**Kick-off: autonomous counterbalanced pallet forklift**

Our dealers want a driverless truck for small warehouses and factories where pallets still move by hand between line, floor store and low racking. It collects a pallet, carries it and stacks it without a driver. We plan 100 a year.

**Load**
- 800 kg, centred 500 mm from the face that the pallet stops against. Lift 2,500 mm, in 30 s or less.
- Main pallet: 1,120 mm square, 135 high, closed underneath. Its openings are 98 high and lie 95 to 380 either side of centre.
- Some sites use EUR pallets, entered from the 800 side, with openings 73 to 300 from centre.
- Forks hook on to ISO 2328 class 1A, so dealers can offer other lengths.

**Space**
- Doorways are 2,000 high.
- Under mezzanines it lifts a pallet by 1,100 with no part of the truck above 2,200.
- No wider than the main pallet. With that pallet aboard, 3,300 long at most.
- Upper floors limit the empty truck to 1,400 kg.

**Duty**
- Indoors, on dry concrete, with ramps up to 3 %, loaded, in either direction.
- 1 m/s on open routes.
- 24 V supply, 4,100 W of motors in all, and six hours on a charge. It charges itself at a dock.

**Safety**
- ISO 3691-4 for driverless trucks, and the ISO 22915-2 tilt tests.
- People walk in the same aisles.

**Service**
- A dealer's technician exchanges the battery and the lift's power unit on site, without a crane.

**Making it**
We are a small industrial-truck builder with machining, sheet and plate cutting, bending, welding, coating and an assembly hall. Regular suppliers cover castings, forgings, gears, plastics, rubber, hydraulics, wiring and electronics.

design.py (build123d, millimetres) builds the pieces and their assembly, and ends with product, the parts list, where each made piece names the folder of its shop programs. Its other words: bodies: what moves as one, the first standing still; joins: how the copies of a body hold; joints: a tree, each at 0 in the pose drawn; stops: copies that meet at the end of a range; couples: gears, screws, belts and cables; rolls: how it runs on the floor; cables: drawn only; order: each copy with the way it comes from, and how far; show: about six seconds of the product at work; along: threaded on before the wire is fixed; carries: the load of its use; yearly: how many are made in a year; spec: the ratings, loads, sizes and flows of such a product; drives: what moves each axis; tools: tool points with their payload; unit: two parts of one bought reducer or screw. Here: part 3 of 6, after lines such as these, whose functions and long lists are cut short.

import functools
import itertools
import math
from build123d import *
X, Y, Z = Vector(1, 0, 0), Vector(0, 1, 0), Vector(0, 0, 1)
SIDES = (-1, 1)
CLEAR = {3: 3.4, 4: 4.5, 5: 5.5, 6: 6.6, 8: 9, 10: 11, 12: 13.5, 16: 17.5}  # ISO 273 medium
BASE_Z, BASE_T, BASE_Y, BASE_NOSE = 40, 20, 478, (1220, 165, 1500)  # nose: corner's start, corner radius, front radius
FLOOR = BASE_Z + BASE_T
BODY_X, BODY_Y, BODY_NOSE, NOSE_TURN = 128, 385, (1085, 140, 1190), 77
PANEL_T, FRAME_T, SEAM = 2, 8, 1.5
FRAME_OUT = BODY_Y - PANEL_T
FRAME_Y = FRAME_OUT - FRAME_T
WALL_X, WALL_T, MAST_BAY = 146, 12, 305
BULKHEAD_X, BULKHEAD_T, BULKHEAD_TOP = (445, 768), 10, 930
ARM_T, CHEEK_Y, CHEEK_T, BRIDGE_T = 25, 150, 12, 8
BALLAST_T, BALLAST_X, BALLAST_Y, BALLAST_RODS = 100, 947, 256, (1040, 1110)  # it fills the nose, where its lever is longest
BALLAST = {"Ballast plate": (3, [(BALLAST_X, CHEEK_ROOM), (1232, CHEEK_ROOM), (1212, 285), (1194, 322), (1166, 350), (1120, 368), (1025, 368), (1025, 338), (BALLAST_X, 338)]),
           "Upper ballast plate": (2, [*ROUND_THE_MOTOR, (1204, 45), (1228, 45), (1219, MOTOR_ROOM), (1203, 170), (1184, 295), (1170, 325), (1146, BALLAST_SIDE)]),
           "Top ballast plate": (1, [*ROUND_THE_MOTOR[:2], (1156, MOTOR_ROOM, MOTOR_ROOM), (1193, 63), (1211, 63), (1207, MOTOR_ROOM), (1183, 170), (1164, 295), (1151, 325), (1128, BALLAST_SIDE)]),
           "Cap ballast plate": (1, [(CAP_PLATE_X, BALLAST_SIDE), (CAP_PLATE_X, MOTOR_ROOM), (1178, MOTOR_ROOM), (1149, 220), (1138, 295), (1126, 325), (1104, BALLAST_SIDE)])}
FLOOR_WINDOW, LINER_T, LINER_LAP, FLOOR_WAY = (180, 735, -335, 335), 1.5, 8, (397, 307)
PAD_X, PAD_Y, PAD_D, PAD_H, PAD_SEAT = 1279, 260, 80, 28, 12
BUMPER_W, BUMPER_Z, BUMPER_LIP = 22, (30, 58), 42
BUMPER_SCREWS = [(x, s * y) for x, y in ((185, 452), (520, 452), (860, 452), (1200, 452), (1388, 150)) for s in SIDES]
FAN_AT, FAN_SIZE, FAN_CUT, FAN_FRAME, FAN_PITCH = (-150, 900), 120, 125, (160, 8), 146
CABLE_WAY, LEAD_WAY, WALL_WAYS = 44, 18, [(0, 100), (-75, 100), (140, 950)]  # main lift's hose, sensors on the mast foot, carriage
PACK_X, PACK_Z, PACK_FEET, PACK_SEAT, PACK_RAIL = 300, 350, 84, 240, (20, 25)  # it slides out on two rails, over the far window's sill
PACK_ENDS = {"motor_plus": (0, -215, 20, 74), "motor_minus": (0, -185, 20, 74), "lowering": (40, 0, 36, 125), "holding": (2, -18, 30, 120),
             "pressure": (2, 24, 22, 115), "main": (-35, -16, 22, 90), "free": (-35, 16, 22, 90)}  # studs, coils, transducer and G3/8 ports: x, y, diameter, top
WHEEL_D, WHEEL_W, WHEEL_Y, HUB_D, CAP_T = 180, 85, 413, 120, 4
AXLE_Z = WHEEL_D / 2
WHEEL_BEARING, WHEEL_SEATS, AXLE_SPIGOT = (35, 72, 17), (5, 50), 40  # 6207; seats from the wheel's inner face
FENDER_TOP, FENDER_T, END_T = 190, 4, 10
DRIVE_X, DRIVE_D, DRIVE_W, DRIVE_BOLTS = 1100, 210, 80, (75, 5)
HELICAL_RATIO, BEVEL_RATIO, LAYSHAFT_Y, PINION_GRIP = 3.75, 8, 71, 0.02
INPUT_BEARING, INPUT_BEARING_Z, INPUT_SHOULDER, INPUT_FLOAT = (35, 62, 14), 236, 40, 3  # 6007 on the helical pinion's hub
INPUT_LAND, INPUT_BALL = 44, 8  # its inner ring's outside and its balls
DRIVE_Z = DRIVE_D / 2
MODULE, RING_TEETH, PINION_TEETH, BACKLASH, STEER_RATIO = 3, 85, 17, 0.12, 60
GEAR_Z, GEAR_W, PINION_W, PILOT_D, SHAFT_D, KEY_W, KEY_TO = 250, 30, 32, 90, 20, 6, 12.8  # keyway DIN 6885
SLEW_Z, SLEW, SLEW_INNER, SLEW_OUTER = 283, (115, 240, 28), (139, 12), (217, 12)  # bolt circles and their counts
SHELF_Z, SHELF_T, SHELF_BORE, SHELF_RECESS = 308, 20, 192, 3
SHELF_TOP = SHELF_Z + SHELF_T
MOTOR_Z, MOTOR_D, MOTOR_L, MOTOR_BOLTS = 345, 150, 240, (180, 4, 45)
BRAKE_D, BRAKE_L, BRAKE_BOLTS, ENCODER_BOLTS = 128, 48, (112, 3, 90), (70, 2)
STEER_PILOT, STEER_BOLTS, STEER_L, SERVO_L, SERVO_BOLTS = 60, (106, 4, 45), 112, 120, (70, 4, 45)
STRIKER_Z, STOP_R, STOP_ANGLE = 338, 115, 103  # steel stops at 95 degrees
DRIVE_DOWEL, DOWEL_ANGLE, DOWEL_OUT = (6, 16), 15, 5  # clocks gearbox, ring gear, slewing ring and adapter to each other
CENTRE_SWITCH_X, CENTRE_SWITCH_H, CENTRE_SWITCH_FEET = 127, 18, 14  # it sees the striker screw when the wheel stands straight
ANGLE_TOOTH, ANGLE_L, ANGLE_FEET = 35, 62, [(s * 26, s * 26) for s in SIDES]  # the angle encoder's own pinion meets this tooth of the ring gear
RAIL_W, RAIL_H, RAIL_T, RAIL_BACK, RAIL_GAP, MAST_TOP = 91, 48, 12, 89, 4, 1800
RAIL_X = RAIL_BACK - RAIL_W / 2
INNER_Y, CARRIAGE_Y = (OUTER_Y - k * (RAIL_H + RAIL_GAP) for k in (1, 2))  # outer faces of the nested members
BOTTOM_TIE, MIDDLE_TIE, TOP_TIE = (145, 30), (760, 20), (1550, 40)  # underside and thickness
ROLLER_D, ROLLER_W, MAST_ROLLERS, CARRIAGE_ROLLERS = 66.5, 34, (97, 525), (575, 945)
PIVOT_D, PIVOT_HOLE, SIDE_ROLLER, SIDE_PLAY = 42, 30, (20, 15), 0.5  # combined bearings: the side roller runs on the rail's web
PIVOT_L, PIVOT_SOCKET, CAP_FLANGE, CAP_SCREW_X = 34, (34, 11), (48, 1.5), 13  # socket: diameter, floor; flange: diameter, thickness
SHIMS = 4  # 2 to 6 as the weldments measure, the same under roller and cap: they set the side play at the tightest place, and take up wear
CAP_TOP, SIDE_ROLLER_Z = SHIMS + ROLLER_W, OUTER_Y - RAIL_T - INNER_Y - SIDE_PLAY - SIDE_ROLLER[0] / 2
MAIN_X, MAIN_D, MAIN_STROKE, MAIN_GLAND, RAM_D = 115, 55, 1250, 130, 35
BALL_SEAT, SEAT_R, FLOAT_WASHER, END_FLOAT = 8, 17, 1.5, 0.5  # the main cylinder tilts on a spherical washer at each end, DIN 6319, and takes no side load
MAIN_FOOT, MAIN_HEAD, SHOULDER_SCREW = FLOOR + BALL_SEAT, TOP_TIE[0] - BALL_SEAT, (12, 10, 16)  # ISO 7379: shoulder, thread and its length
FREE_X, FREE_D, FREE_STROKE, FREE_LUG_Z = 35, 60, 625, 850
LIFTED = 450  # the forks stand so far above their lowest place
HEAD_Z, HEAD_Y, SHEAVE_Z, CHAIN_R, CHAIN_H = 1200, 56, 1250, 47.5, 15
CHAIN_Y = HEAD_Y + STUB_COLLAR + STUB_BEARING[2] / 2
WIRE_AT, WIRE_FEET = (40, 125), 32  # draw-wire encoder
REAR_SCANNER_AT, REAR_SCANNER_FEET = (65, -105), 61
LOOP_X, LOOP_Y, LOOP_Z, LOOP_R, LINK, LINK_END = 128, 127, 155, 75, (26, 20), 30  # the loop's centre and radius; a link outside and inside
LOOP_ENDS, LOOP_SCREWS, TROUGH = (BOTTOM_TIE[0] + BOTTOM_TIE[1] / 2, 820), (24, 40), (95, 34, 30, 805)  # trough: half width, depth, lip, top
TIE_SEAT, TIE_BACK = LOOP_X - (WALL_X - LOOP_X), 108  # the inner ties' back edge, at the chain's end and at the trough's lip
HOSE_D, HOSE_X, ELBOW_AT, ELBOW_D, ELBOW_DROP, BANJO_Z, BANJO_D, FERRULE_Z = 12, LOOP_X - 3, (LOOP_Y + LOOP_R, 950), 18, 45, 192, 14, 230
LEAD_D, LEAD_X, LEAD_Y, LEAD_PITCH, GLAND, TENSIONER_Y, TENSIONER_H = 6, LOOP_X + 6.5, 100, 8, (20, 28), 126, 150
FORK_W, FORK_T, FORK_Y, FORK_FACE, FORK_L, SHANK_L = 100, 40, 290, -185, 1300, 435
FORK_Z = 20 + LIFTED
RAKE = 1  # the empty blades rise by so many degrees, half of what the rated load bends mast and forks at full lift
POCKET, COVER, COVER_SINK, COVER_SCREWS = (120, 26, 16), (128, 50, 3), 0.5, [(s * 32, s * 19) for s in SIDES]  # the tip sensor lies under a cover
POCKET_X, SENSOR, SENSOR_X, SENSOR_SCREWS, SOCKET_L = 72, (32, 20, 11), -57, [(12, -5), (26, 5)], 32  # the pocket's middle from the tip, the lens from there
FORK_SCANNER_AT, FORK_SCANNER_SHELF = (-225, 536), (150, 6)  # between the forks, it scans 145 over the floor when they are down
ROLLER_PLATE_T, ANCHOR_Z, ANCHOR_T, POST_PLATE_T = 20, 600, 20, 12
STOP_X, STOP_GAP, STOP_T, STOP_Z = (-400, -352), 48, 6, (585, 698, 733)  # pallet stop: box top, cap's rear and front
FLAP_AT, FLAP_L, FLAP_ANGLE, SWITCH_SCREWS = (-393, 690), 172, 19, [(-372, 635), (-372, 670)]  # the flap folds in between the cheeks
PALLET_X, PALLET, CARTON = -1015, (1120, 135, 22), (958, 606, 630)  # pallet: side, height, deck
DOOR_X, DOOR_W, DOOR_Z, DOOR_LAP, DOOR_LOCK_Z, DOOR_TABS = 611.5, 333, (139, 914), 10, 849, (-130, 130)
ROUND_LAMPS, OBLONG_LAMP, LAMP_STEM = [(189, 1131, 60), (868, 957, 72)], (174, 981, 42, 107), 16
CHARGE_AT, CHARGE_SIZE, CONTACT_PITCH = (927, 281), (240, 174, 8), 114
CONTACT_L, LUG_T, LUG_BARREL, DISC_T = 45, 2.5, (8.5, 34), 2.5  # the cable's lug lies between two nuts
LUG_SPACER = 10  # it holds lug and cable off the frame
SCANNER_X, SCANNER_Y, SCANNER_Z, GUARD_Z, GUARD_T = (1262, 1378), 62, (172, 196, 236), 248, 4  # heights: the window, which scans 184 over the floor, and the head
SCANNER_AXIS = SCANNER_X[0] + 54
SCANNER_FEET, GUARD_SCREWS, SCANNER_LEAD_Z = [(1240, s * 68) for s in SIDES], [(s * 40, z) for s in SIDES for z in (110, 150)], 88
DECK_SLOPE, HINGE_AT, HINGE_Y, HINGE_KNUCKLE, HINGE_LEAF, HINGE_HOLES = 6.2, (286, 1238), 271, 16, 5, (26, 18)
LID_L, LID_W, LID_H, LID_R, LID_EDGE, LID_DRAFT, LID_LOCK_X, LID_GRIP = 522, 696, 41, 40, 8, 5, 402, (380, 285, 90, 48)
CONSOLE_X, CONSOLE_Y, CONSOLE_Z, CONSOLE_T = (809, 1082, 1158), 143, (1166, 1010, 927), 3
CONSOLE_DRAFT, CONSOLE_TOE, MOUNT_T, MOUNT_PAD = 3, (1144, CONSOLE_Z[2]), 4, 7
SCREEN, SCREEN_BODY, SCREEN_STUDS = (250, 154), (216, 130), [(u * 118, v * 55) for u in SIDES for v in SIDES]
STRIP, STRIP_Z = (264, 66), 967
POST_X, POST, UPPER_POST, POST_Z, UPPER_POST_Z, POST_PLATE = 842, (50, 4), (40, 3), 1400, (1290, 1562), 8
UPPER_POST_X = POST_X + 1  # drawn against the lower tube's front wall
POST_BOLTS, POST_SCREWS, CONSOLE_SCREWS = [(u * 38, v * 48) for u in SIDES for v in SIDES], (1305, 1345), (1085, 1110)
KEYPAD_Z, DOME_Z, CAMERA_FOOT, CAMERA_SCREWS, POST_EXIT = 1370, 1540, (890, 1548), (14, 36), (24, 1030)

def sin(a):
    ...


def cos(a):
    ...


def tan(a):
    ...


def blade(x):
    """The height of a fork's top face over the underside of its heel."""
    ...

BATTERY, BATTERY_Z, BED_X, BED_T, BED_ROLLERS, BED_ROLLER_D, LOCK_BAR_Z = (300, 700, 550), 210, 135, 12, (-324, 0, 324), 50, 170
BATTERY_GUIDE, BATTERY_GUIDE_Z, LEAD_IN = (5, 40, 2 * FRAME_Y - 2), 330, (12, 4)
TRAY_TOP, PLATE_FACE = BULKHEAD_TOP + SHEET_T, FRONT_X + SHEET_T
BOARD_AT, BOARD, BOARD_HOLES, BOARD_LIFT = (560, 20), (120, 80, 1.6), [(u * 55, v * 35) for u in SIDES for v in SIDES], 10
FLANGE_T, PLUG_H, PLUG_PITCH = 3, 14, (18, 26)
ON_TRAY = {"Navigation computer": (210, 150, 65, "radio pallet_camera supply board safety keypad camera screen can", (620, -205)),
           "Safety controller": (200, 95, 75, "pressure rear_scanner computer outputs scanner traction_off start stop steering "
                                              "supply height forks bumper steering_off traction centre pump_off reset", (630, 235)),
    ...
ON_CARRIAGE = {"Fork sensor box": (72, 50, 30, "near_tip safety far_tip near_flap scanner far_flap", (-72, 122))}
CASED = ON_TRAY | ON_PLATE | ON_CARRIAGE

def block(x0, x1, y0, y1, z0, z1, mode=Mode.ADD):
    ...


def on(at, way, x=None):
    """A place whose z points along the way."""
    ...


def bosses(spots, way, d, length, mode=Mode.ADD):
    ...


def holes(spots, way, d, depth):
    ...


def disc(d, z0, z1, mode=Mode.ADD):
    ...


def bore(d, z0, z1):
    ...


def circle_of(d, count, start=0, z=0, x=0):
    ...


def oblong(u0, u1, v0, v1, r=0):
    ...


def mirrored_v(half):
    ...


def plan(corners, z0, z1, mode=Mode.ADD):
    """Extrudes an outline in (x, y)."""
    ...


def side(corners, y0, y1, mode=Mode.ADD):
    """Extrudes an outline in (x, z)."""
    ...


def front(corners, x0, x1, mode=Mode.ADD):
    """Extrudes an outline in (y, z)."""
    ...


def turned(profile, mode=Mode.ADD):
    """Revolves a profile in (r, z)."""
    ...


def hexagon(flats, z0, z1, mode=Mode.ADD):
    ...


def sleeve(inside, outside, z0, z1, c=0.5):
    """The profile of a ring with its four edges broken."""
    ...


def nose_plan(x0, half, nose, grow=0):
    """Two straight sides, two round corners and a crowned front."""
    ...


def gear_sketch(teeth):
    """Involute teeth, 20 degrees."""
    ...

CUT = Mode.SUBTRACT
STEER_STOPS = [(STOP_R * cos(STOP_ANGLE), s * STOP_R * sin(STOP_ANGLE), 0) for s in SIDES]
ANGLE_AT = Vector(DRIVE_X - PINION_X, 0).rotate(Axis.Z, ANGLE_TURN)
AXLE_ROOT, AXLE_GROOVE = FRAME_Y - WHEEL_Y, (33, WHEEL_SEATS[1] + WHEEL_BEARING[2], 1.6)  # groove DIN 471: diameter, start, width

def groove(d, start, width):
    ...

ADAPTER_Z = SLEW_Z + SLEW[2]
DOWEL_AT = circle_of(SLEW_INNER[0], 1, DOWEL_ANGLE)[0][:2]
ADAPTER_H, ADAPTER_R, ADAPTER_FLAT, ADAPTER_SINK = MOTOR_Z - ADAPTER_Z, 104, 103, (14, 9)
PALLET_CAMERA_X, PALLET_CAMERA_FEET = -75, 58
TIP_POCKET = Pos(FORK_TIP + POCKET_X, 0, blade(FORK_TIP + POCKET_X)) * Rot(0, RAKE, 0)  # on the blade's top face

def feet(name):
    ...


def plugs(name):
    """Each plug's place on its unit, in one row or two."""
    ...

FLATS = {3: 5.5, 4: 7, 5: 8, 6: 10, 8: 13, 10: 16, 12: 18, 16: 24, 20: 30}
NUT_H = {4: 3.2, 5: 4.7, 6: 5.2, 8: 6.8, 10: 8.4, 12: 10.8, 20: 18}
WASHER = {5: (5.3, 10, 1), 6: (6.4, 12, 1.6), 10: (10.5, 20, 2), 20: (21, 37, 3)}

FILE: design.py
def make_bore_circlip(d, start, width):
    with BuildPart() as part:
        disc(d, start, start + width - 0.15)
        bore(d - 12, start, start + width)
        holes([(d / 2 - 4, s * 8, start) for s in SIDES], Z, 3, width)
        block(0, d, -4.8, 4.8, start, start + width, CUT)
    return part.part


def make_dowel(d, length):
    r = (d + 0.012) / 2  # m6
    with BuildPart() as part:
        turned([(0, 0), (0.4 * d, 0), (r, 0.1 * d), (r, length - 0.1 * d), (0.4 * d, length), (0, length)])
    return part.part


CAP_SCREWS = [(s * CAP_SCREW_X, 0, PIVOT_SOCKET[1]) for s in SIDES]


def make_roller_pivot():
    """The pivot of a combined bearing; z = 0 is the face that it stands on. Its bevelled end is welded from behind, and ground flush."""
    r = PIVOT_HOLE / 2 - 0.1
    with BuildPart() as part:
        turned([(0, -RAIL_T), (r - 5, -RAIL_T), (r, 5 - RAIL_T), (r, 0), (PIVOT_D / 2, 0), (PIVOT_D / 2, PIVOT_L), (0, PIVOT_L)])
        bore(*PIVOT_SOCKET, PIVOT_L)
        holes(CAP_SCREWS, -Z, 4, 11)
    return part.part


def make_mast_roller():
    with BuildPart() as part:
        turned(sleeve(PIVOT_D + 0.1, ROLLER_D, SHIMS + 0.1, CAP_TOP, 0.3))
        bore(CAP_FLANGE[0] + 1, CAP_TOP - CAP_FLANGE[1] - 0.2, CAP_TOP)
    return part.part


def make_roller_cap():
    """It carries the side roller and keeps the main one on."""
    (d, width), (flange, t) = SIDE_ROLLER, CAP_FLANGE
    with BuildPart() as part:
        disc(PIVOT_SOCKET[0] - 0.04, PIVOT_SOCKET[1] + SHIMS, CAP_TOP)
        disc(flange, CAP_TOP - t, CAP_TOP)
        block(-width / 2 - 0.1, width / 2 + 0.1, -d / 2 - 1, d / 2 + 1, SIDE_ROLLER_Z - d / 2 - 1, CAP_TOP, CUT)
        bosses([(-width / 2 - 1, 0, SIDE_ROLLER_Z)], X, 8, width + 2)
        with Locations(*[(x, y, CAP_TOP) for x, y, _ in CAP_SCREWS]):
            CounterSinkHole(CLEAR[4] / 2, 4.5, CAP_TOP, 90)
    return part.part


def make_cap_shims():
    d, floor = PIVOT_SOCKET
    with BuildPart() as part:
        disc(d - 0.5, floor, floor + SHIMS)
        holes(CAP_SCREWS, Z, CLEAR[4], SHIMS)
    return part.part


def make_shoulder_screw(length):
    """z = 0 is the shoulder's end, which seats on the tapped piece."""
    d, m, thread = SHOULDER_SCREW
    with BuildPart() as part:
        turned([(0, -thread), (0.4 * m, -thread), (m / 2, 1 - thread), (m / 2, 0), (d / 2 - 0.01, 0), (d / 2 - 0.01, length), (9, length), (9, length + 8), (0, length + 8)])
        hexagon(6, length + 3, length + 8, CUT)
    return part.part


def make_spherical_washer():
    """z = 0 is the underside of its seat."""
    with BuildPart() as part:
        with Locations((0, 0, SEAT_R + 2)):
            Sphere(SEAT_R)
        disc(24, 0, BALL_SEAT, Mode.INTERSECT)
        bore(13, 0, BALL_SEAT)
    return part.part


def make_conical_seat():
    """Its cone of 120 degrees touches the washer's ball."""
    apex, top = SEAT_R + 2 - SEAT_R / cos(30), 5
    with BuildPart() as part:
        disc(24, 0, top)
        turned([(0, apex), ((top - apex) / tan(30), top), (0, top)], CUT)
        bore(14.2, 0, top)
    return part.part


def make_cable_lug():
    d, reach = LUG_BARREL
    with BuildPart() as part:
        disc(19, 0, LUG_T)
        block(-d / 2, d / 2, -16, 0, 0, LUG_T)
        bosses([(0, -14, d / 2)], -Y, d, reach - 14)
        bore(10.5, 0, LUG_T)
    return part.part


def make_lug_sleeve():
    d, reach = LUG_BARREL
    with BuildPart() as part:
        bosses([(0, -17, d / 2)], -Y, d + 3, reach)
        holes([(0, -17, d / 2)], -Y, d - 0.25, reach)  # stretched 3 % over the barrel
    return part.part


def make_terminal_cap():
    """It grips the spring washer; z = 0 is the lug's face."""
    with BuildPart() as part:
        turned([(11.2, 0), (13.5, 0), (13.5, 17, 4), (0, 17), (0, 15), (11.2, 15, 2)])
    return part.part


def make_threaded_bush(profile):
    """A rivet nut, clinch nut or insert, from the face of its wall."""
    with BuildPart() as part:
        turned(profile)
    return part.part


def make_grommet(hole, wall):
    """A push-in cable bush, from the face of its wall."""
    r = hole / 2
    with BuildPart() as part:
        turned([(r - 1, 1.5), (r + 2, 1.5, 1), (r + 2, 0), (r + 0.05, 0), (r + 0.05, 0.5 - wall), (r - 0.4, -wall), (r - 1, -wall)])
    return part.part


def make_blanking_plug():
    r = LEAD_WAY / 2
    with BuildPart() as part:
        turned([(0, -6), (r - 0.5, -6), (r + 0.05, -5), (r + 0.05, 0), (14, 0), (14, 1), (11, 2), (0, 2)])
    return part.part


def make_cable_clamp(d, reach, m):
    """A rubber-lined clamp on a stud; the cable runs along x."""
    with BuildPart() as part:
        disc(m, -1.25 * m, 0)
        hexagon(FLATS[m], 0, reach - d / 2 - 0.5)
        bosses([(-6, 0, reach)], X, d + 6, 12)
        holes([(-6, 0, reach)], X, d, 12)
    return part.part


def make_lead_gland():
    m, height = GLAND
    with BuildPart() as part:
        turned([(0, -8), (m / 2, -8), (m / 2, 0), (11, 0), (11, height, 5), (0, height)])
        hexagon(24, 0, 5)
        hexagon(24, 12, 20)
        holes([(0, s * LEAD_PITCH / 2, -8) for s in SIDES], Z, LEAD_D, height + 8)
    return part.part


def make_lead_tensioner():
    """A spring in its tube draws the clamp down, and gives as the chains stretch."""
    reach = LEAD_Y - TENSIONER_Y
    with BuildPart() as part:
        turned([(0, -14), (4, -14), (4, 0), (10, 0), (10, TENSIONER_H - 35), (4, TENSIONER_H - 35), (4, TENSIONER_H), (0, TENSIONER_H)])
        hexagon(22, 0, 8)
        block(-8, 8, reach - 12, 8, TENSIONER_H - 16, TENSIONER_H)
        holes([(0, reach + s * LEAD_PITCH / 2, TENSIONER_H) for s in SIDES], -Z, LEAD_D, 16)
    return part.part


def make_energy_chain_end():
    """z = 0 is the level of its screws."""
    (outside, inside), seat = LINK, TIE_SEAT - LOOP_X
    with BuildPart() as part:
        plan(oblong(-outside / 2, outside / 2, -outside / 2, outside / 2), 0, LINK_END)
        plan(oblong(-inside / 2, inside / 2, -inside / 2, inside / 2), 0, LINK_END, CUT)
        front(oblong(-outside / 2, LOOP_SCREWS[1] + 8, -10, LINK_END), seat, -outside / 2)
        holes([(seat, y, 0) for y in LOOP_SCREWS], X, CLEAR[5], outside / 2)
    return part.part


def make_panel_nut(d):
    with BuildPart() as part:
        hexagon(d + 5, 0, 4)
        bore(d, 0, 4)
    return part.part


# ================================================================ bought: drives
def keyed(z0, z1, mode=Mode.ADD):
    block(0, KEY_TO - 0.3 * (mode == Mode.ADD), -KEY_W / 2, KEY_W / 2, z0, z1, mode)


def make_slewing_outer_ring():
    with BuildPart() as part:
        turned(sleeve(178.4, SLEW[1], 0, SLEW[2], 1))
        holes(circle_of(*SLEW_OUTER), Z, CLEAR[8], SLEW[2])
        holes(circle_of(*SLEW_OUTER), Z, 14, 8.6)
    return part.part


def make_slewing_inner_ring():
    with BuildPart() as part:
        turned(sleeve(SLEW[0], 178.2, 0, SLEW[2], 1))
        holes(circle_of(*SLEW_INNER), Z, CLEAR[8], SLEW[2])
        holes([(*DOWEL_AT, 0)], Z, DRIVE_DOWEL[0] + 0.2, SLEW[2])
    return part.part


INPUT_SEAT, INPUT_FLOOR = (INPUT_BEARING[1] + 0.02) / 2, INPUT_BEARING_Z - INPUT_FLOAT  # H7: the outer ring floats, as the motor locates its shaft
INPUT_JOURNAL, INPUT_STEP = (INPUT_BEARING[0] + 0.01) / 2, INPUT_BEARING_Z + INPUT_BEARING[2]  # k5 with the hub on its shaft
INPUT_GROOVE = (AXLE_GROOVE[0], INPUT_BEARING_Z - AXLE_GROOVE[2], AXLE_GROOVE[2])  # DIN 471


def make_traction_gearbox():
    with BuildPart() as part:
        disc(164, 213, GEAR_Z)
        bosses([(0, LAYSHAFT_Y, 213)], Z, 124, 35)  # helical stage
        side([(-60, DRIVE_Z - 60, 60), (60, DRIVE_Z - 60, 60), (60, 150), (42, 220), (-42, 220), (-60, 150)], DRIVE_W / 2 + 5, 106)  # bevel stage
        bosses([(0, 106, DRIVE_Z)], Y, 96, 8)
        disc(PILOT_D - 0.04, GEAR_Z, GEAR_Z + 12)
        turned([(0, 216), (18.1, 216), (18.1, INPUT_FLOOR), (INPUT_SEAT, INPUT_FLOOR), (INPUT_SEAT, GEAR_Z + 11), (INPUT_SEAT + 1, GEAR_Z + 12), (0, GEAR_Z + 12)], CUT)
        holes([(0, LAYSHAFT_Y, 216)], Z, 114, 14)
        holes([(0, LAYSHAFT_Y, 138)], Z, 20.2, 78)
        holes([(0, 42, DRIVE_Z)], Y, 45.2, 48)
        holes([(0, 50, DRIVE_Z)], Y, 112, 18)
        holes(circle_of(*SLEW_INNER, z=GEAR_Z), -Z, 8, 17)
        holes([(*DOWEL_AT, GEAR_Z)], -Z, DRIVE_DOWEL[0] + 0.2, DOWEL_OUT + 3)
    return part.part


def make_traction_gearbox_input():
    """The helical pinion comes loose with the gearbox. It is pressed onto the motor's shaft, takes a bearing beside its teeth, and goes in with the motor."""
    r = (SHAFT_D - PINION_GRIP) / 2
    with BuildPart() as part:
        disc(29.8, 217, 231)
        turned([(0, 231), (INPUT_JOURNAL - 0.5, 231), (INPUT_JOURNAL, 232), (INPUT_JOURNAL, INPUT_STEP), (0, INPUT_STEP)])
        disc(INPUT_SHOULDER, INPUT_STEP, GEAR_Z + 20)
        groove(*INPUT_GROOVE)
        turned([(0, 235), (r, 235), (r, GEAR_Z + 19), (r + 1, GEAR_Z + 20), (0, GEAR_Z + 20)], CUT)
        keyed(235, GEAR_Z + 20, CUT)
    return part.part


def make_input_bearing_inner_ring():
    with BuildPart() as part:
        turned(sleeve(INPUT_BEARING[0], INPUT_LAND, 0, INPUT_BEARING[2]))
        with Locations((0, 0, INPUT_BEARING[2] / 2)):
            Torus(sum(INPUT_BEARING[:2]) / 4, INPUT_BALL / 2)
    return part.part


def make_input_bearing_outer_ring():  # with its seals
    with BuildPart() as part:
        turned(sleeve(INPUT_LAND + 0.1, INPUT_BEARING[1], 0, INPUT_BEARING[2]))
        with Locations((0, 0, INPUT_BEARING[2] / 2)):
            Torus(sum(INPUT_BEARING[:2]) / 4, (INPUT_BALL + 0.1) / 2, mode=CUT)
    return part.part


def make_traction_gearbox_layshaft():
    with BuildPart() as part:
        disc(112, 216.1, 229.9)
        disc(20, 162, 220)
        disc(13.4, 138.1, 162)
    return part.part


def make_traction_gearbox_output():
    with BuildPart() as part:
        disc(108, 52, LAYSHAFT_Y - 6.8)
        disc(45, -4, 89.9)
        disc(100, 10, 40)
        holes(circle_of(*DRIVE_BOLTS, z=10), Z, 10, 22)
    return part.part


def make_drive_wheel_centre():
    half = DRIVE_W / 2
    with BuildPart() as part:
        turned([(22.55, -4), (74, -4, 4), (76, -half), (85, -half), (85, half), (76, half), (74, 10, 4), (22.55, 10)])
        holes(circle_of(*DRIVE_BOLTS, z=-4), Z, CLEAR[10], 14)
    return part.part


def make_drive_tyre():
    with BuildPart() as part:
        turned(mirrored_v([(85, -DRIVE_W / 2), (DRIVE_D / 2, -DRIVE_W / 2, 6)]))
    return part.part


def make_traction_motor_stator():
    with BuildPart() as part:
        disc(PILOT_D - 0.04, -4, 0)
        disc(200, 0, 12)
        disc(MOTOR_D, 12, MOTOR_L)
        for z in range(40, 150, 18):
            groove(MOTOR_D - 10, z, 8)
        block(-MOTOR_D / 2 - 22, -60, -32, 32, 165, 225)  # terminal box
        bore(91, 40, 210)
        bore(SHAFT_D + 0.1, -4, MOTOR_L)
        holes(circle_of(*MOTOR_BOLTS), Z, CLEAR[8], 12)
        holes(circle_of(*BRAKE_BOLTS, z=MOTOR_L), -Z, 6, 16)
    return part.part


def make_traction_motor_rotor():
    with BuildPart() as part:
        disc(SHAFT_D, 235 - MOTOR_Z, MOTOR_L + 24)
        disc(10, MOTOR_L, MOTOR_L + BRAKE_L + 20)
        disc(90, 40.2, 209.8)
        keyed(238 - MOTOR_Z, 266 - MOTOR_Z)
        keyed(MOTOR_L + 3, MOTOR_L + 21)
    return part.part


def make_brake_body():
    with BuildPart() as part:
        disc(BRAKE_D, 0, BRAKE_L)
        bore(98, 0, 9.4)
        bore(38, 0, BRAKE_L)
        holes(circle_of(*BRAKE_BOLTS), Z, 6.4, BRAKE_L)
        holes(circle_of(*ENCODER_BOLTS, z=BRAKE_L), -Z, 4, 10)
    return part.part


def make_brake_disc():
    with BuildPart() as part:
        disc(96, 0.2, 9.2)
        disc(34, 0.2, 22)
        bore(SHAFT_D, 0, 22)
        keyed(0, 22, CUT)
    return part.part


def make_traction_encoder():
    with BuildPart() as part:
        plan(oblong(-41, 41, -9, 9, 8), 0, FLANGE_T)
        disc(56, 0, 34)
        bore(10.1, 0, 24)
        holes(circle_of(*ENCODER_BOLTS), Z, CLEAR[4], FLANGE_T)
    return part.part


def make_steering_gearbox():
    with BuildPart() as part:
        plan(oblong(-45, 45, -45, 45, 6), 0, 10)
        disc(STEER_PILOT, -32, 0)
        disc(82, 10, STEER_L)
        bore(25.2, -32, STEER_L)
        holes(circle_of(*STEER_BOLTS), Z, CLEAR[6], 10)
        holes(circle_of(*SERVO_BOLTS, z=STEER_L), -Z, 5, 12)
        bore(50.05, STEER_L - 4, STEER_L)
    return part.part


def make_steering_gearbox_output():
    """z = 0 is the pinion's underside."""
    with BuildPart() as part:
        disc(SHAFT_D - 0.02, 0.5, PINION_W)
        disc(25, PINION_W, 140)
        keyed(3, PINION_W - 3)
        bore(6, 0, 18)
    return part.part


def make_steering_gearbox_input():
    with BuildPart() as part:
        disc(25, GEAR_Z + 139.5 - SHELF_TOP, STEER_L - 6)
        bore(14, STEER_L - 30, STEER_L)
    return part.part


def make_steering_motor_stator():
    with BuildPart() as part:
        plan(oblong(-30, 30, -30, 30, 4), 0, SERVO_L)
        holes(circle_of(*SERVO_BOLTS, z=8), Z, 16, SERVO_L)
        disc(50, -3, 0)
        block(-44, -29, -10, 10, 85, 110)  # power plug
        holes(circle_of(*SERVO_BOLTS), Z, CLEAR[5], 8)
        bore(33, 20, 100)
        bore(14.1, -3, SERVO_L)
    return part.part


def make_steering_motor_rotor():
    with BuildPart() as part:
        disc(14, -30, SERVO_L - 1)
        disc(32, 20.2, 99.8)
    return part.part


def make_steering_encoder():
    with BuildPart() as part:
        turned([(0, 0), (26, 0), (26, 30, 4), (0, 30)])
    return part.part


def make_angle_encoder():
    with BuildPart() as part:
        plan(oblong(-32, 32, -32, 32, 6), 0, FLANGE_T)
        disc(STEER_PILOT, -SHELF_T, 0)
        disc(30, GEAR_Z + GEAR_W - SHELF_TOP, 0)
        turned([(0, 0), (26, 0), (26, ANGLE_L, 4), (0, ANGLE_L)])
        bore(10.1, GEAR_Z + GEAR_W - SHELF_TOP, 20.1)
        holes([(*p, 0) for p in ANGLE_FEET], Z, CLEAR[4], FLANGE_T)
    return part.part


def make_angle_encoder_pinion():
    """z = 0 is the ring gear's underside."""
    with BuildPart() as part:
        extrude(Plane.XY.offset(GEAR_W / 2) * gear_sketch(PINION_TEETH), GEAR_W / 2 - 0.2, dir=Z)
        disc(10, GEAR_W / 2, SHELF_TOP - GEAR_Z + 20)
    return part.part


def make_main_cylinder_barrel():
    gland = 130 + MAIN_STROKE
    with BuildPart() as part:
        disc(MAIN_D, MAIN_FOOT, gland + MAIN_GLAND)
        bore(40, 100, gland)
        bore(RAM_D + 0.1, gland, gland + MAIN_GLAND)
        bore(SHOULDER_SCREW[1], MAIN_FOOT, MAIN_FOOT + 20)
    return part.part


def make_main_cylinder_rod():
    with BuildPart() as part:
        disc(39.8, 100, 130)
        disc(RAM_D, 130, MAIN_HEAD)
        bore(SHOULDER_SCREW[1], MAIN_HEAD - 20, MAIN_HEAD)
    return part.part


BANJO_SEAT, BANJO_Y = FREE_D / 2 - 3, LOOP_Y - LOOP_R


def make_free_lift_barrel():
    foot, gland = sum(BOTTOM_TIE), 245 + FREE_STROKE
    with BuildPart() as part:
        disc(FREE_D, foot, gland + 60)
        plan(mirrored_v([(-8, -34), (30, -86, 10), (63, -86, 10), (63, -45, 6), (42, -26, 6)]), FREE_LUG_Z, FREE_LUG_Z + ANCHOR_T)  # chain lugs
        holes([(CHAIN_R, s * CHAIN_Y, FREE_LUG_Z) for s in SIDES], Z, CLEAR[12], ANCHOR_T)
        bore(50, 205, gland)
        bore(RAM_D + 0.1, gland, gland + 60)
        bore(12, foot, foot + 22)
        holes([(0, BANJO_SEAT, BANJO_Z)], Y, 26, FREE_D)
        holes([(0, BANJO_SEAT, BANJO_Z)], -Y, BANJO_D, 14)
    return part.part


def make_free_lift_rod():
    piston = 205 + LIFTED / 2
    with BuildPart() as part:
        disc(49.8, piston, piston + 40)
        disc(RAM_D, piston, HEAD_Z)
        disc(16, HEAD_Z, HEAD_Z + 20)
    return part.part


def make_banjo_end():
    """Its swan neck hands the hose over pointing down, behind the inner mast's ties."""
    reach, top = HOSE_X - FREE_X, FERRULE_Z + 40
    with BuildPart() as part:
        with BuildSketch(Plane.XY.offset(top)) as neck:
            with Locations((0, BANJO_Y)):
                Circle(6)
        revolve(neck.sketch, Axis((reach / 2, 0, top), Y), 180)
        bosses([(0, BANJO_Y, BANJO_Z)], Z, 12, top - BANJO_Z)
        bosses([(reach, BANJO_Y, FERRULE_Z)], Z, ELBOW_D, top - FERRULE_Z)
        bosses([(0, BANJO_SEAT, BANJO_Z)], Y, 24, BANJO_Y + 8 - BANJO_SEAT)
        holes([(0, BANJO_SEAT, BANJO_Z)], Y, BANJO_D + 0.2, BANJO_Y)
    return part.part


def make_banjo_bolt():
    length = BANJO_Y + 8 - BANJO_SEAT + 12
    with BuildPart() as part:
        hexagon(19, 0, 7)
        disc(BANJO_D, -length, 0)
        bore(7, -length, -4)
        holes([(0, -BANJO_D, -8)], Y, 5, 2 * BANJO_D)
    return part.part


def make_hose_elbow():
    """z = 0 is the mast wall's outer face; the leg points down."""
    with BuildPart() as part:
        disc(ELBOW_D, HOSE_X - WALL_X - ELBOW_D / 2, WALL_T + 22)
        hexagon(24, -4, 0)
        block(-10, 10, -10, 10, HOSE_X - WALL_X - 10, -4)
        bosses([(0, 0, HOSE_X - WALL_X)], -Y, ELBOW_D, ELBOW_DROP)
    return part.part


def make_chain_anchor():
    """z = 0 is the underside of the plate that it goes through."""
    with BuildPart() as part:
        disc(12, -20, 42)
        side(oblong(-10, 10, 42, 72, 4), -9, 9)
        block(-10, 10, -3, 3, 54, 72, CUT)
        bosses([(0, -10, 63)], Y, 6, 20)
    return part.part

def make_hydraulic_pack():
    z = PACK_Z - PACK_SEAT
    with BuildPart() as part:
        plan(oblong(-100, 100, -35, 40, 8), 0, 6)
        block(-65, 65, -35, 40, 6, z + 70)  # pump and valve block
        bosses([(0, 40, z)], Y, 170, 270)  # 6 litre tank
        bosses([(0, 250, z + 80)], Z, 40, 28)  # filler and breather
        bosses([(0, -35, z)], -Y, 114, 215)  # motor
        for x, y, d, top in PACK_ENDS.values():
            bosses([(x, y, z)], Z, d, top)
        holes([(s * PACK_FEET, 0, 0) for s in SIDES], Z, CLEAR[10], 6)
    return part.part


def make_height_encoder():
    with BuildPart() as part:
        plan(oblong(-25, 25, -40, 40, 5), 0, 4)
        side(oblong(-40, 30, 2, 66, 14), -22, 22)
        bosses([(-34, 0, 55)], Z, 10, 17)
        holes([(0, s * WIRE_FEET, 0) for s in SIDES], Z, CLEAR[6], 4)
    return part.part


def make_rear_scanner():
    with BuildPart() as part:
        plan(oblong(-15, 15, -REAR_SCANNER_FEET - 8, REAR_SCANNER_FEET + 8, 5), 0, 4)
        plan(mirrored_v([(-45, -53, 35), (65, -53, 4)]), 0, 40)
        turned([(0, 40), (35, 40), (42, 78, 3), (0, 78)])
        holes([(0, s * REAR_SCANNER_FEET, 0) for s in SIDES], Z, CLEAR[6], 4)
    return part.part


def make_centre_switch():
    with BuildPart() as part:
        plan(oblong(-12, 12, -20, 20, 3), 0, CENTRE_SWITCH_H)
        holes([(0, s * CENTRE_SWITCH_FEET, 0) for s in SIDES], Z, CLEAR[4], CENTRE_SWITCH_H)
    return part.part


# ================================================================ bought: supply and controls
def make_battery():
    w, length, h = BATTERY
    with BuildPart() as part:
        plan(oblong(-w / 2, w / 2, -length / 2, length / 2, 8), 0, h)
        block(20, 90, 36, 144, h, h + 36)  # 350 A plug
        bosses([(55, 180, h)], Z, 16, 20)  # CAN socket
        for s in SIDES:
            side(oblong(-40, 40, h - 20, h + 45, 15), s * 320 - 4, s * 320 + 4)  # lifting eyes
            holes([(0, s * 320 - 4, h + 22)], Y, 26, 8)
    return part.part


def make_bed_roller():
    with BuildPart() as part:
        disc(BED_ROLLER_D, BED_T / 2 + 0.5 - BED_X, BED_X - BED_T / 2 - 0.5)
        disc(12, -BED_X - BED_T / 2, BED_X + BED_T / 2)
    return part.part


def make_cased_unit(name):
    """A controller or other cased unit with its flange, ribs and keyed plugs."""
    length, width, height = CASED[name][:3]
    with BuildPart() as part:
        plan(oblong(-length / 2 - 12, length / 2 + 12, -width / 2, width / 2, 4), 0, FLANGE_T)
        plan(oblong(-length / 2, length / 2, -width / 2, width / 2, 6), FLANGE_T, height)
        for y in range(25, width // 2 - 8, 10):
            for s in SIDES:
                block(-length / 2, length / 2, s * y, s * (y + 5), height - 8, height, CUT)
        for x, y, z in plugs(name).values():
            plan([(x - 8, y - 10), (x + 8, y - 10), (x + 8, y + 6), (x + 4, y + 10), (x - 8, y + 10)], z, z + PLUG_H)
        holes([(*p, 0) for p in feet(name)], Z, CLEAR[4], FLANGE_T)
    return part.part


def make_main_switch():
    height = CASED["Main switch"][2]
    with BuildPart() as part:
        add(make_cased_unit("Main switch"))
        disc(28, height, height + 5)
        plan(oblong(-4, 4, -14, 14, 3), height, height + 20)
    return part.part


def make_fan():
    """z = 0 is the wall's outer face; the hub and blades lie behind the louvres."""
    half, (frame, t) = FAN_SIZE / 2, FAN_FRAME
    with BuildPart() as part:
        plan(oblong(-frame / 2, frame / 2, -frame / 2, frame / 2, 6), -t, 0)
        for y in range(-48, 49, 16):
            block(-half + 4, half - 4, y - 5, y + 5, -t, 0, CUT)
        plan(oblong(-half, half, -half, half, 8), 0, 38)
        bore(FAN_SIZE - 4, 0, 38)
        disc(48, 0, 36)
        with PolarLocations(half / 2 + 8, 7):
            with Locations(Location((0, 0, 20), (40, 0, 0))):
                Box(36, 30, 1.5)
        holes([(u * FAN_PITCH / 2, v * FAN_PITCH / 2, 0) for u in SIDES for v in SIDES], -Z, CLEAR[4], t)
    return part.part


def make_board_standoff():
    with BuildPart() as part:
        hexagon(FLATS[3], 0, BOARD_LIFT)
        disc(3, -6, 0)
        bore(3, BOARD_LIFT - 7, BOARD_LIFT)
    return part.part


# ================================================================ bought: sensors and fittings
def make_bumper_edge():
    low, high = BUMPER_Z
    with BuildPart() as part:
        plan(nose_plan(BODY_X + 1, BASE_Y, BASE_NOSE, BUMPER_W), low, high)
        fillet([e for e in part.edges().filter_by(Plane.XY) if e.center().X > BODY_X + 2], 9)
        plan(nose_plan(BODY_X, BASE_Y, BASE_NOSE, 0.4), BASE_Z, high, CUT)
        plan(nose_plan(BODY_X, BASE_Y, BASE_NOSE, -BUMPER_LIP), low, high, CUT)
        holes([(*p, low) for p in BUMPER_SCREWS], Z, 7, BASE_Z - low)
        holes([(*p, low) for p in BUMPER_SCREWS], Z, 14, 4)
    return part.part


def make_safety_scanner():
    back, tip = SCANNER_X
    with BuildPart() as part:
        plan(mirrored_v([(back, -SCANNER_Y, 4), (tip - 28, -SCANNER_Y, 8), (tip, 28 - SCANNER_Y, 8)]), FLOOR, SCANNER_Z[0])
        chamfer(part.edges().group_by(Axis.Z)[-1], 3)
        for s in SIDES:  # seams of its housing
            block(tip - 41, tip - 39, s * (SCANNER_Y - 1.5), s * SCANNER_Y, FLOOR, 158, CUT)
            block(back, tip - 28, s * (SCANNER_Y - 1.5), s * SCANNER_Y, 158, 160, CUT)
        block(tip - 1.5, tip, -1, 1, FLOOR, 128, CUT)
        front(oblong(-24, 24, 128, 168, 4), tip - 2, tip, CUT)  # display
        with Locations((SCANNER_AXIS, 0, 0)):
            disc(60, *SCANNER_Z[:2])
            with Locations((0, 0, SCANNER_Z[1])):
                Cone(46, 50, SCANNER_Z[2] - SCANNER_Z[1], align=(Align.CENTER, Align.CENTER, Align.MIN))
        fillet(part.edges().group_by(Axis.Z)[-1], 4)
        bosses([(back, 0, SCANNER_LEAD_Z)], -X, 15, 14)  # M12 plug
        holes([(back, *p) for p in GUARD_SCREWS], X, 5, 12)
    return part.part


def make_scanner_window():
    with BuildPart() as part:
        turned([(30, SCANNER_Z[0]), (42, SCANNER_Z[0]), (45, SCANNER_Z[1]), (30, SCANNER_Z[1])])
    return part.part


def make_round_lamp(d):
    with BuildPart() as part:
        turned([(0, -18), (LAMP_STEM / 2, -18), (LAMP_STEM / 2, 0), (d / 2, 0), (d / 2, 6, 3), (d / 2 - 9, 6), (d / 2 - 14, 13, 14), (0, 13)])
    return part.part


def make_oblong_lamp():
    w, h = OBLONG_LAMP[2:]
    with BuildPart() as part:
        plan(oblong(-w / 2, w / 2, -h / 2, h / 2, w / 2), 0, 10)
        fillet(part.edges().group_by(Axis.Z)[-1], 6)
        disc(LAMP_STEM, -18, 0)
    return part.part


def make_stop_button():
    with BuildPart() as part:
        turned([(0, -40), (11, -40), (11, 0), (17, 0), (17, 8, 2), (11, 10), (11, 24), (0, 24)])
    return part.part


def make_stop_button_head():
    with BuildPart() as part:
        turned([(0, 24), (25, 24, 2), (25, 36, 5), (12, 41, 20), (0, 41)])
    return part.part


def make_push_button():
    with BuildPart() as part:
        turned([(0, -30), (8, -30), (8, 0), (15, 0), (14, 4), (10, 4), (10, 6, 1), (0, 6)])
    return part.part


def make_antenna(d, length):
    with BuildPart() as part:
        turned([(0, -11), (3, -11), (3, 0), (d / 2 + 1.5, 0), (d / 2 + 1.5, 22), (d / 2, 26), (d / 2, length, d / 3), (0, length)])
    return part.part


def make_beacon_base():
    with BuildPart() as part:
        turned([(0, -10), (8, -10), (8, 0), (28, 0, 3), (28, 45, 2), (0, 45)])
        holes(circle_of(60, 12, z=6), Z, 7, 22)  # flutes
    return part.part


def make_beacon_lens():
    with BuildPart() as part:
        turned([(0, 45), (26, 45), (25, 118, 7), (0, 118)])
    return part.part


def make_navigation_camera():
    with BuildPart() as part:
        with Locations(Location((50, 0, 39), (0, 22, 0))):
            Box(66, 64, 64)
        fillet(part.edges(), 7)
        with Locations(Location((50, 0, 39), (0, 112, 0))):
            Cylinder(22, 36, align=(Align.CENTER, Align.CENTER, Align.MIN))
        side([(-16, 0), (14, 0), (30, 22), (24, 44), (-16, 26, 6)], -14, 14)  # swivel foot
        side(oblong(-11, 11, -46, 2, 2), POST_PLATE / 2, POST_PLATE / 2 + 4)  # its tab lies on the bracket's side
        holes([(0, POST_PLATE / 2, -drop) for drop in CAMERA_SCREWS], Y, CLEAR[5], 4)
    return part.part


def make_dome_antenna():
    with BuildPart() as part:
        turned([(0, -6), (5, -6), (5, 0), (20, 0), (20, 26, 18), (0, 26)])
    return part.part


def make_keypad_housing():
    with BuildPart() as part:
        plan(oblong(-37, 37, -33, 35, 4), 0, 48)
        disc(10, -POST[1], 0)
        bosses([(-4, 35, 20)], Y, 16, 5)  # vent plug
    return part.part


def make_keypad_face():
    with BuildPart() as part:
        plan(oblong(-36, 36, -32, 32, 3), 48, 51)
        bosses([(u * 16, v * 14, 51) for u in SIDES for v in SIDES], Z, 14, 2)
    return part.part


def make_touchscreen():
    (w, h), (bw, bh) = SCREEN, SCREEN_BODY
    with BuildPart() as part:
        plan(oblong(-w / 2, w / 2, -h / 2, h / 2, 8), 0, 3)
        block(-bw / 2, bw / 2, -bh / 2, bh / 2, -22, 0)
        bosses([(*p, 0) for p in SCREEN_STUDS], -Z, 4, 9)
    return part.part


def make_status_strip():
    w, h = STRIP
    with BuildPart() as part:
        plan(oblong(-w / 2, w / 2, -h / 2, h / 2, 6), 0, 2)
        bosses([(x, 6, 2) for x in (-25, 25, 75)], Z, 26, 3)
    return part.part


def make_hinge_leaf(way):
    """One leaf of a torque hinge about y: -1 the fixed leaf with its pin, 1 the moving one."""
    r, (reach, pitch) = HINGE_KNUCKLE / 2, HINGE_HOLES
    with BuildPart() as part:
        plan(oblong(way * (r + 0.5), way * (reach + 9), -30, 30, 3), -r, HINGE_LEAF - r)
        for y0, y1 in ([(-14.8, 14.8)] if way > 0 else [(-30, -15), (15, 30)]):
            bosses([(0, y0, 0)], Y, HINGE_KNUCKLE, y1 - y0)
            block(0, way * (r + 4), y0, y1, -r, HINGE_LEAF - r)
        bosses([(0, -16, 0)], Y, 8.04 if way > 0 else 8, 32, CUT if way > 0 else Mode.ADD)
        holes([(way * reach, s * pitch, -r) for s in SIDES], Z, CLEAR[5], HINGE_LEAF)
    return part.part


def make_lock_barrel(bezel, corner, grip):
    with BuildPart() as part:
        disc(19, -grip, 0)
        block(-10, 10, -8, 8, -grip, 0, Mode.INTERSECT)
        plan(oblong(-bezel / 2, bezel / 2, -bezel / 2, bezel / 2, corner), 0, 2.5)
        bore(13.1, -grip, 3)
    return part.part


def make_lock_cam(reach, grip):
    with BuildPart() as part:
        disc(13, -grip - 3, 2.7)
        block(-1, 1, -4, 4, 0, 3, CUT)
        plan(oblong(-9, reach, -8, 8, 4), -grip - 3.2, -grip - 0.2)
    return part.part


def make_lock_knob():
    with BuildPart() as part:
        disc(26, 2.7, 5)
        plan(oblong(-16, 16, -4, 4, 3), 2.7, 11)
    return part.part


def make_lid_pull():
    """A flush pull; z = 0 is the lid's top, and the fingers hook under its ledge."""
    u, v = LID_GRIP[2] / 2 - 0.2, LID_GRIP[3] / 2 - 0.2
    with BuildPart() as part:
        plan(oblong(-u, u, -v, v, 6), -26, 0)
        plan(oblong(1.5 - u, u - 1.5, 1.5 - v, v - 1.5, 4.5), -24.5, 0, CUT)
        plan(oblong(-u - 4, u + 4, -v - 4, v + 4, 10), 0, 2)
        plan(oblong(1.5 - u, u - 1.5, 1.5 - v, v - 18, 4.5), 0, 2, CUT)
    return part.part


def make_pallet_switch():
    (x, z), half = FLAP_AT, STOP_GAP / 2
    with BuildPart() as part:
        block(x + 10, -360, 0.5 - half, half, 620, z + 2)
        for y0, y1 in ((0.5 - half, -20.2), (20.2, half)):
            side(oblong(x - 7, x + 14, z - 7, z + 7, 6), y0, y1)
        bosses([(x, -21, z)], Y, 6, 42)
        holes([(u, half, v) for u, v in SWITCH_SCREWS], -Y, 5, 12)
    return part.part


def make_pallet_flap():
    with BuildPart() as part:
        side(oblong(-2.5, 2.5, -FLAP_L, 0, 2), -20, 20)
        bosses([(0, -20, 0)], Y, 13, 40)
        holes([(0, -20, 0)], Y, 6.1, 40)
    return part.part


def make_fork_tip_sensor():  # x = 0 is its lens
    length, width, height = SENSOR
    with BuildPart() as part:
        plan(oblong(0, length, -width / 2, width / 2, 2), 0, height)
        holes([(0, 0, height / 2)], X, 8, 0.5)
        bosses([(length, 0, height / 2)], X, 8, 8)  # M8 plug
        with Locations(*[(*p, height) for p in SENSOR_SCREWS]):
            CounterBoreHole(CLEAR[3] / 2, 3, 3.5, height)
    return part.part


def make_tip_socket():  # on the lead's end
    with BuildPart() as part:
        turned([(4, 0), (5, 0), (5, 22), (3, SOCKET_L), (0, SOCKET_L), (0, 9), (4, 9)])
    return part.part


def make_pallet_camera():
    with BuildPart() as part:
        plan(oblong(-20, 20, -68, 68, 5), 0, 4)
        front(oblong(-48, 48, 0, 66, 5), -25, 25)
        bosses([(-25, s * 24, 42) for s in SIDES], -X, 24, 3)
        holes([(0, s * PALLET_CAMERA_FEET, 0) for s in SIDES], Z, CLEAR[6], 4)
    return part.part


def make_pallet():
    """z = 0 is the underside of the deck, which lies on the forks."""
    size, height, top = PALLET
    with BuildPart() as part:
        plan(oblong(-size / 2, size / 2, -size / 2, size / 2, 6), top - height, top)
        for s in SIDES:
            block(-size / 2, size / 2, s * 95, s * 380, -98, 0, CUT)
            block(s * 95, s * 380, -size / 2, size / 2, -98, 0, CUT)
    return part.part


def make_carton():
    length, width, height = CARTON
    with BuildPart() as part:
        block(-length / 2, length / 2, -width / 2, width / 2, 0, height)
        fillet(part.edges(), 4)
        block(6 - length / 2, length / 2 - 6, 6 - width / 2, width / 2 - 6, 6, height - 6, CUT)
        block(20 - length / 2, length / 2 - 20, -1, 1, height - 6, height, CUT)  # where the flaps meet
    return part.part


# ================================================================ places
def pair(y, t):
    """A plate that is built from y = 0 to t, with its inner face at -y and +y."""
    return [Pos(0, -y - t, 0), Pos(0, y, 0)]


def outward(spots, y):
    return [on((x, s * y, z), Y * s) for s in SIDES for x, z in spots]


def upward(spots, z, way=Z):
    return [on((p[0], p[1], z), way) for p in spots]


def unit_place(name):
    u, v = CASED[name][4]
    if name in ON_CARRIAGE:
        return on((u, v, ANCHOR_Z + ANCHOR_T), Z, Y)
    return Pos(u, v, TRAY_TOP) if name in ON_TRAY else on((PLATE_FACE, u, v), X)


HOME, TURNED, OVER = Location(), Rot(0, 0, 180), Rot(180, 0, 0)
WHEELS = outward([(0, AXLE_Z)], WHEEL_Y)
PIVOTS = outward([(RAIL_X, z) for z in MAST_ROLLERS], INNER_Y) + outward([(RAIL_X, z) for z in CARRIAGE_ROLLERS], CARRIAGE_Y)
SIDE_ROLLERS = [pivot * on((0, 0, SIDE_ROLLER_Z), X) for pivot in PIVOTS]
STUBS = outward([(FREE_X, SHEAVE_Z)], HEAD_Y)
FORKS = [Pos(0, s * FORK_Y, 0) for s in SIDES]
ARMS = [fork * Pos(0, 0, FORK_Z) for fork in FORKS]
DOORS = [Pos(DOOR_X, -FRAME_OUT, 0), Pos(DOOR_X, FRAME_OUT, 0) * TURNED]
ANCHORS = [Pos(FREE_X + u * CHAIN_R, s * CHAIN_Y, z) for u, z in ((1, FREE_LUG_Z), (-1, ANCHOR_Z)) for s in SIDES]
LID = Pos(HINGE_AT[0], 0, HINGE_AT[1]) * Rot(0, DECK_SLOPE, 0)
LID_LOCK, LID_GRIP_DEPTH = LID * Pos(LID_LOCK_X, 0, -HINGE_KNUCKLE / 2), 24
DOOR_LOCKS = [on((DOOR_X, s * BODY_Y, DOOR_LOCK_Z), Y * s, X * -s) for s in SIDES]
LEAVES = [Pos(HINGE_AT[0], s * HINGE_Y, HINGE_AT[1]) for s in SIDES] + [LID * Pos(0, s * HINGE_Y, 0) for s in SIDES]
LEAF_HOLES = [leaf * Pos(way * HINGE_HOLES[0], u * HINGE_HOLES[1], -HINGE_KNUCKLE / 2) for leaf, way in zip(LEAVES, (-1, -1, 1, 1)) for u in SIDES]
CHARGER = on((CHARGE_AT[0], -BODY_Y, CHARGE_AT[1]), -Y)
CONTACTS = [CHARGER * Pos(s * CONTACT_PITCH / 2, 0, 0) for s in SIDES]
LUGS = [p * OVER * Pos(0, 0, WASHER[10][2] + NUT_H[10] + LUG_SPACER) for p in CONTACTS]
DRIVE_AXLE, FAN, ELBOW = on((DRIVE_X, 0, DRIVE_Z), Y), on((WALL_X, *FAN_AT), X), on((WALL_X, *ELBOW_AT), X)
LAYERS = [name for name, (count, _) in BALLAST.items() for _ in range(count)]
BRAKE_Z, SERVO_Z, PINION_Z, STACK_TOP = MOTOR_Z + MOTOR_L, SHELF_TOP + STEER_L, GEAR_Z - 1, FLOOR + len(LAYERS) * BALLAST_T
RODS = [(x, s * BALLAST_Y) for s in SIDES for x in BALLAST_RODS]
STACK = {name: [Pos(0, 0, FLOOR + (k + 0.5) * BALLAST_T) * way for k, layer in enumerate(LAYERS) if layer == name for way in (OVER, HOME)] for name in BALLAST}
BUMPER_WAY = Vector(FLOOR_WAY)
BOARD_FEET = [(BOARD_AT[0] + u, BOARD_AT[1] + v) for u, v in BOARD_HOLES]
LOCK_BARS = [on((DOOR_X, s * (BATTERY[1] / 2 + 0.5), LOCK_BAR_Z), Y * s, X * -s) for s in SIDES]
STRIP_PLACE = on((CONSOLE_X[2] + (CONSOLE_Z[1] - STRIP_Z) * tan(CONSOLE_DRAFT), 0, STRIP_Z), Vector(cos(CONSOLE_DRAFT), 0, sin(CONSOLE_DRAFT)))
ANGLE_ENCODER = Pos(DRIVE_X, 0, SHELF_TOP) * Pos(ANGLE_AT)
BALL_SEATS = [Pos(MAIN_X, 0, FLOOR), Pos(MAIN_X, 0, TOP_TIE[0]) * OVER]
CHAIN_ENDS = [Pos(LOOP_X, LOOP_Y, z) * way * Pos(0, -LOOP_R, 0) for z, way in zip(LOOP_ENDS, (HOME, TURNED))]
TIP_COVERS = [arm * TIP_POCKET * Pos(0, 0, -COVER_SINK) for arm in ARMS]
TIP_SENSORS = [arm * TIP_POCKET * Pos(SENSOR_X, 0, -POCKET[2]) for arm in ARMS]
TIP_SOCKETS = [sensor * on((SENSOR[0], 0, SENSOR[2] / 2), X) for sensor in TIP_SENSORS]
FORK_SCANNER = Pos(FORK_SCANNER_AT[0], 0, FORK_SCANNER_AT[1])
LOAD = Pos(PALLET_X, 0, FORK_Z + blade(PALLET_X)) * Rot(0, RAKE, 0)
UNDER_CONSOLE = CONSOLE_Z[0] - CONSOLE_T
POST_NUTS = [on((POST_X - POST[0] / 2, 0, z), -X) for z in CONSOLE_SCREWS] + [on((UPPER_POST_X + UPPER_POST[0] / 2, 0, z), X) for z in POST_SCREWS]

AT = {
    # chassis
    "Base plate": [HOME],
    "Floor sheet": [Pos(0, 0, BASE_Z - LINER_T)],
    "Mast wall": [Pos(WALL_X, 0, 0)],
    "Wall cover": [Pos(WALL_X + WALL_T, 0, 0)],
    "Chain trough": [Pos(WALL_X, LOOP_Y, 0)],
    "Pack rail": [Pos(PACK_X + s * PACK_FEET, 0, PACK_SEAT) for s in SIDES],
    "Side frame": pair(FRAME_Y, FRAME_T),
    "Bulkhead": [Pos(x, 0, 0) for x in BULKHEAD_X],
    "Wheel arm": pair(FRAME_Y - ARM_T, ARM_T),
    "Drive cheek": pair(CHEEK_Y, CHEEK_T),
    "Drive shelf": [Pos(DRIVE_X, 0, SHELF_Z)],
    "Bridge": [Pos(0, 0, BULKHEAD_TOP - BRIDGE_T)],
    "Bed rail": [Pos(DOOR_X + s * BED_X - BED_T / 2, 0, 0) for s in SIDES],
    "Battery guide": [on((BULKHEAD_X[0] + BULKHEAD_T, 0, BATTERY_GUIDE_Z), X), on((BULKHEAD_X[1], 0, BATTERY_GUIDE_Z), -X)],
    "Stub axle": WHEELS,
    "Fender end": pair(FRAME_Y + 2, WHEEL_Y + WHEEL_W - FRAME_Y - 2),
    "Fender": pair(BODY_Y, WHEEL_Y + WHEEL_W - BODY_Y),
    "Fender cheek": pair(WHEEL_Y + WHEEL_W - FENDER_T, FENDER_T),
    **STACK,
    "Keel ballast plate": [HOME],
    "Ballast rod": upward(RODS, STACK_TOP + 27),
    "Ballast washer": upward(RODS, STACK_TOP),
    "Ballast nut": upward(RODS, STACK_TOP + WASHER[20][2]),
    "Anti-tip pad": upward([(PAD_X, s * PAD_Y) for s in SIDES], BASE_Z, -Z),
    "Pad washer": upward([(PAD_X, s * PAD_Y) for s in SIDES], BASE_Z - PAD_SEAT, -Z),
    "Pad screw": upward([(PAD_X, s * PAD_Y) for s in SIDES], BASE_Z - PAD_SEAT - WASHER[10][2], -Z),
    "Bumper edge": [HOME],
    "Bumper screw": upward(BUMPER_SCREWS, BUMPER_Z[0] + 4, -Z),
    # load wheels
    "Wheel hub": WHEELS,
    "Load tyre": WHEELS,
    "Tyre band": WHEELS,
    "Bearing spacer": WHEELS,
    "Hub cap": WHEELS,
    "Cap set screw": [wheel * Pos(0, 0, WHEEL_W) for wheel in WHEELS],
    "Wheel bearing inner ring": [wheel * Pos(0, 0, z) for wheel in WHEELS for z in WHEEL_SEATS],
    "Wheel bearing outer ring": [wheel * Pos(0, 0, z) for wheel in WHEELS for z in WHEEL_SEATS],
    "Hub circlip": WHEELS,
    "Axle circlip": WHEELS,
    # steered drive
    "Slewing bearing outer ring": [Pos(DRIVE_X, 0, SLEW_Z)],
    "Slewing bearing inner ring": [Pos(DRIVE_X, 0, SLEW_Z)],
    "Slewing screw": upward(circle_of(*SLEW_OUTER, x=DRIVE_X), SLEW_Z + 8.6, -Z),
    "Ring gear": [Pos(DRIVE_X, 0, GEAR_Z)],
    "Motor adapter": [Pos(DRIVE_X, 0, ADAPTER_Z)],
    "Drive dowel": [Pos(DRIVE_X + DOWEL_AT[0], DOWEL_AT[1], z) for z in (GEAR_Z - DOWEL_OUT, SLEW_Z + DOWEL_OUT - DRIVE_DOWEL[1], ADAPTER_Z - DOWEL_OUT)],
    "Drive bolt": upward(circle_of(*SLEW_INNER, x=DRIVE_X), MOTOR_Z - ADAPTER_SINK[1]),
    "Steering striker screw": [on((DRIVE_X + ADAPTER_FLAT, 0, STRIKER_Z), X)],
    "Steering stop screw": [Pos(DRIVE_X + x, y, SHELF_TOP) for x, y, _ in STEER_STOPS],
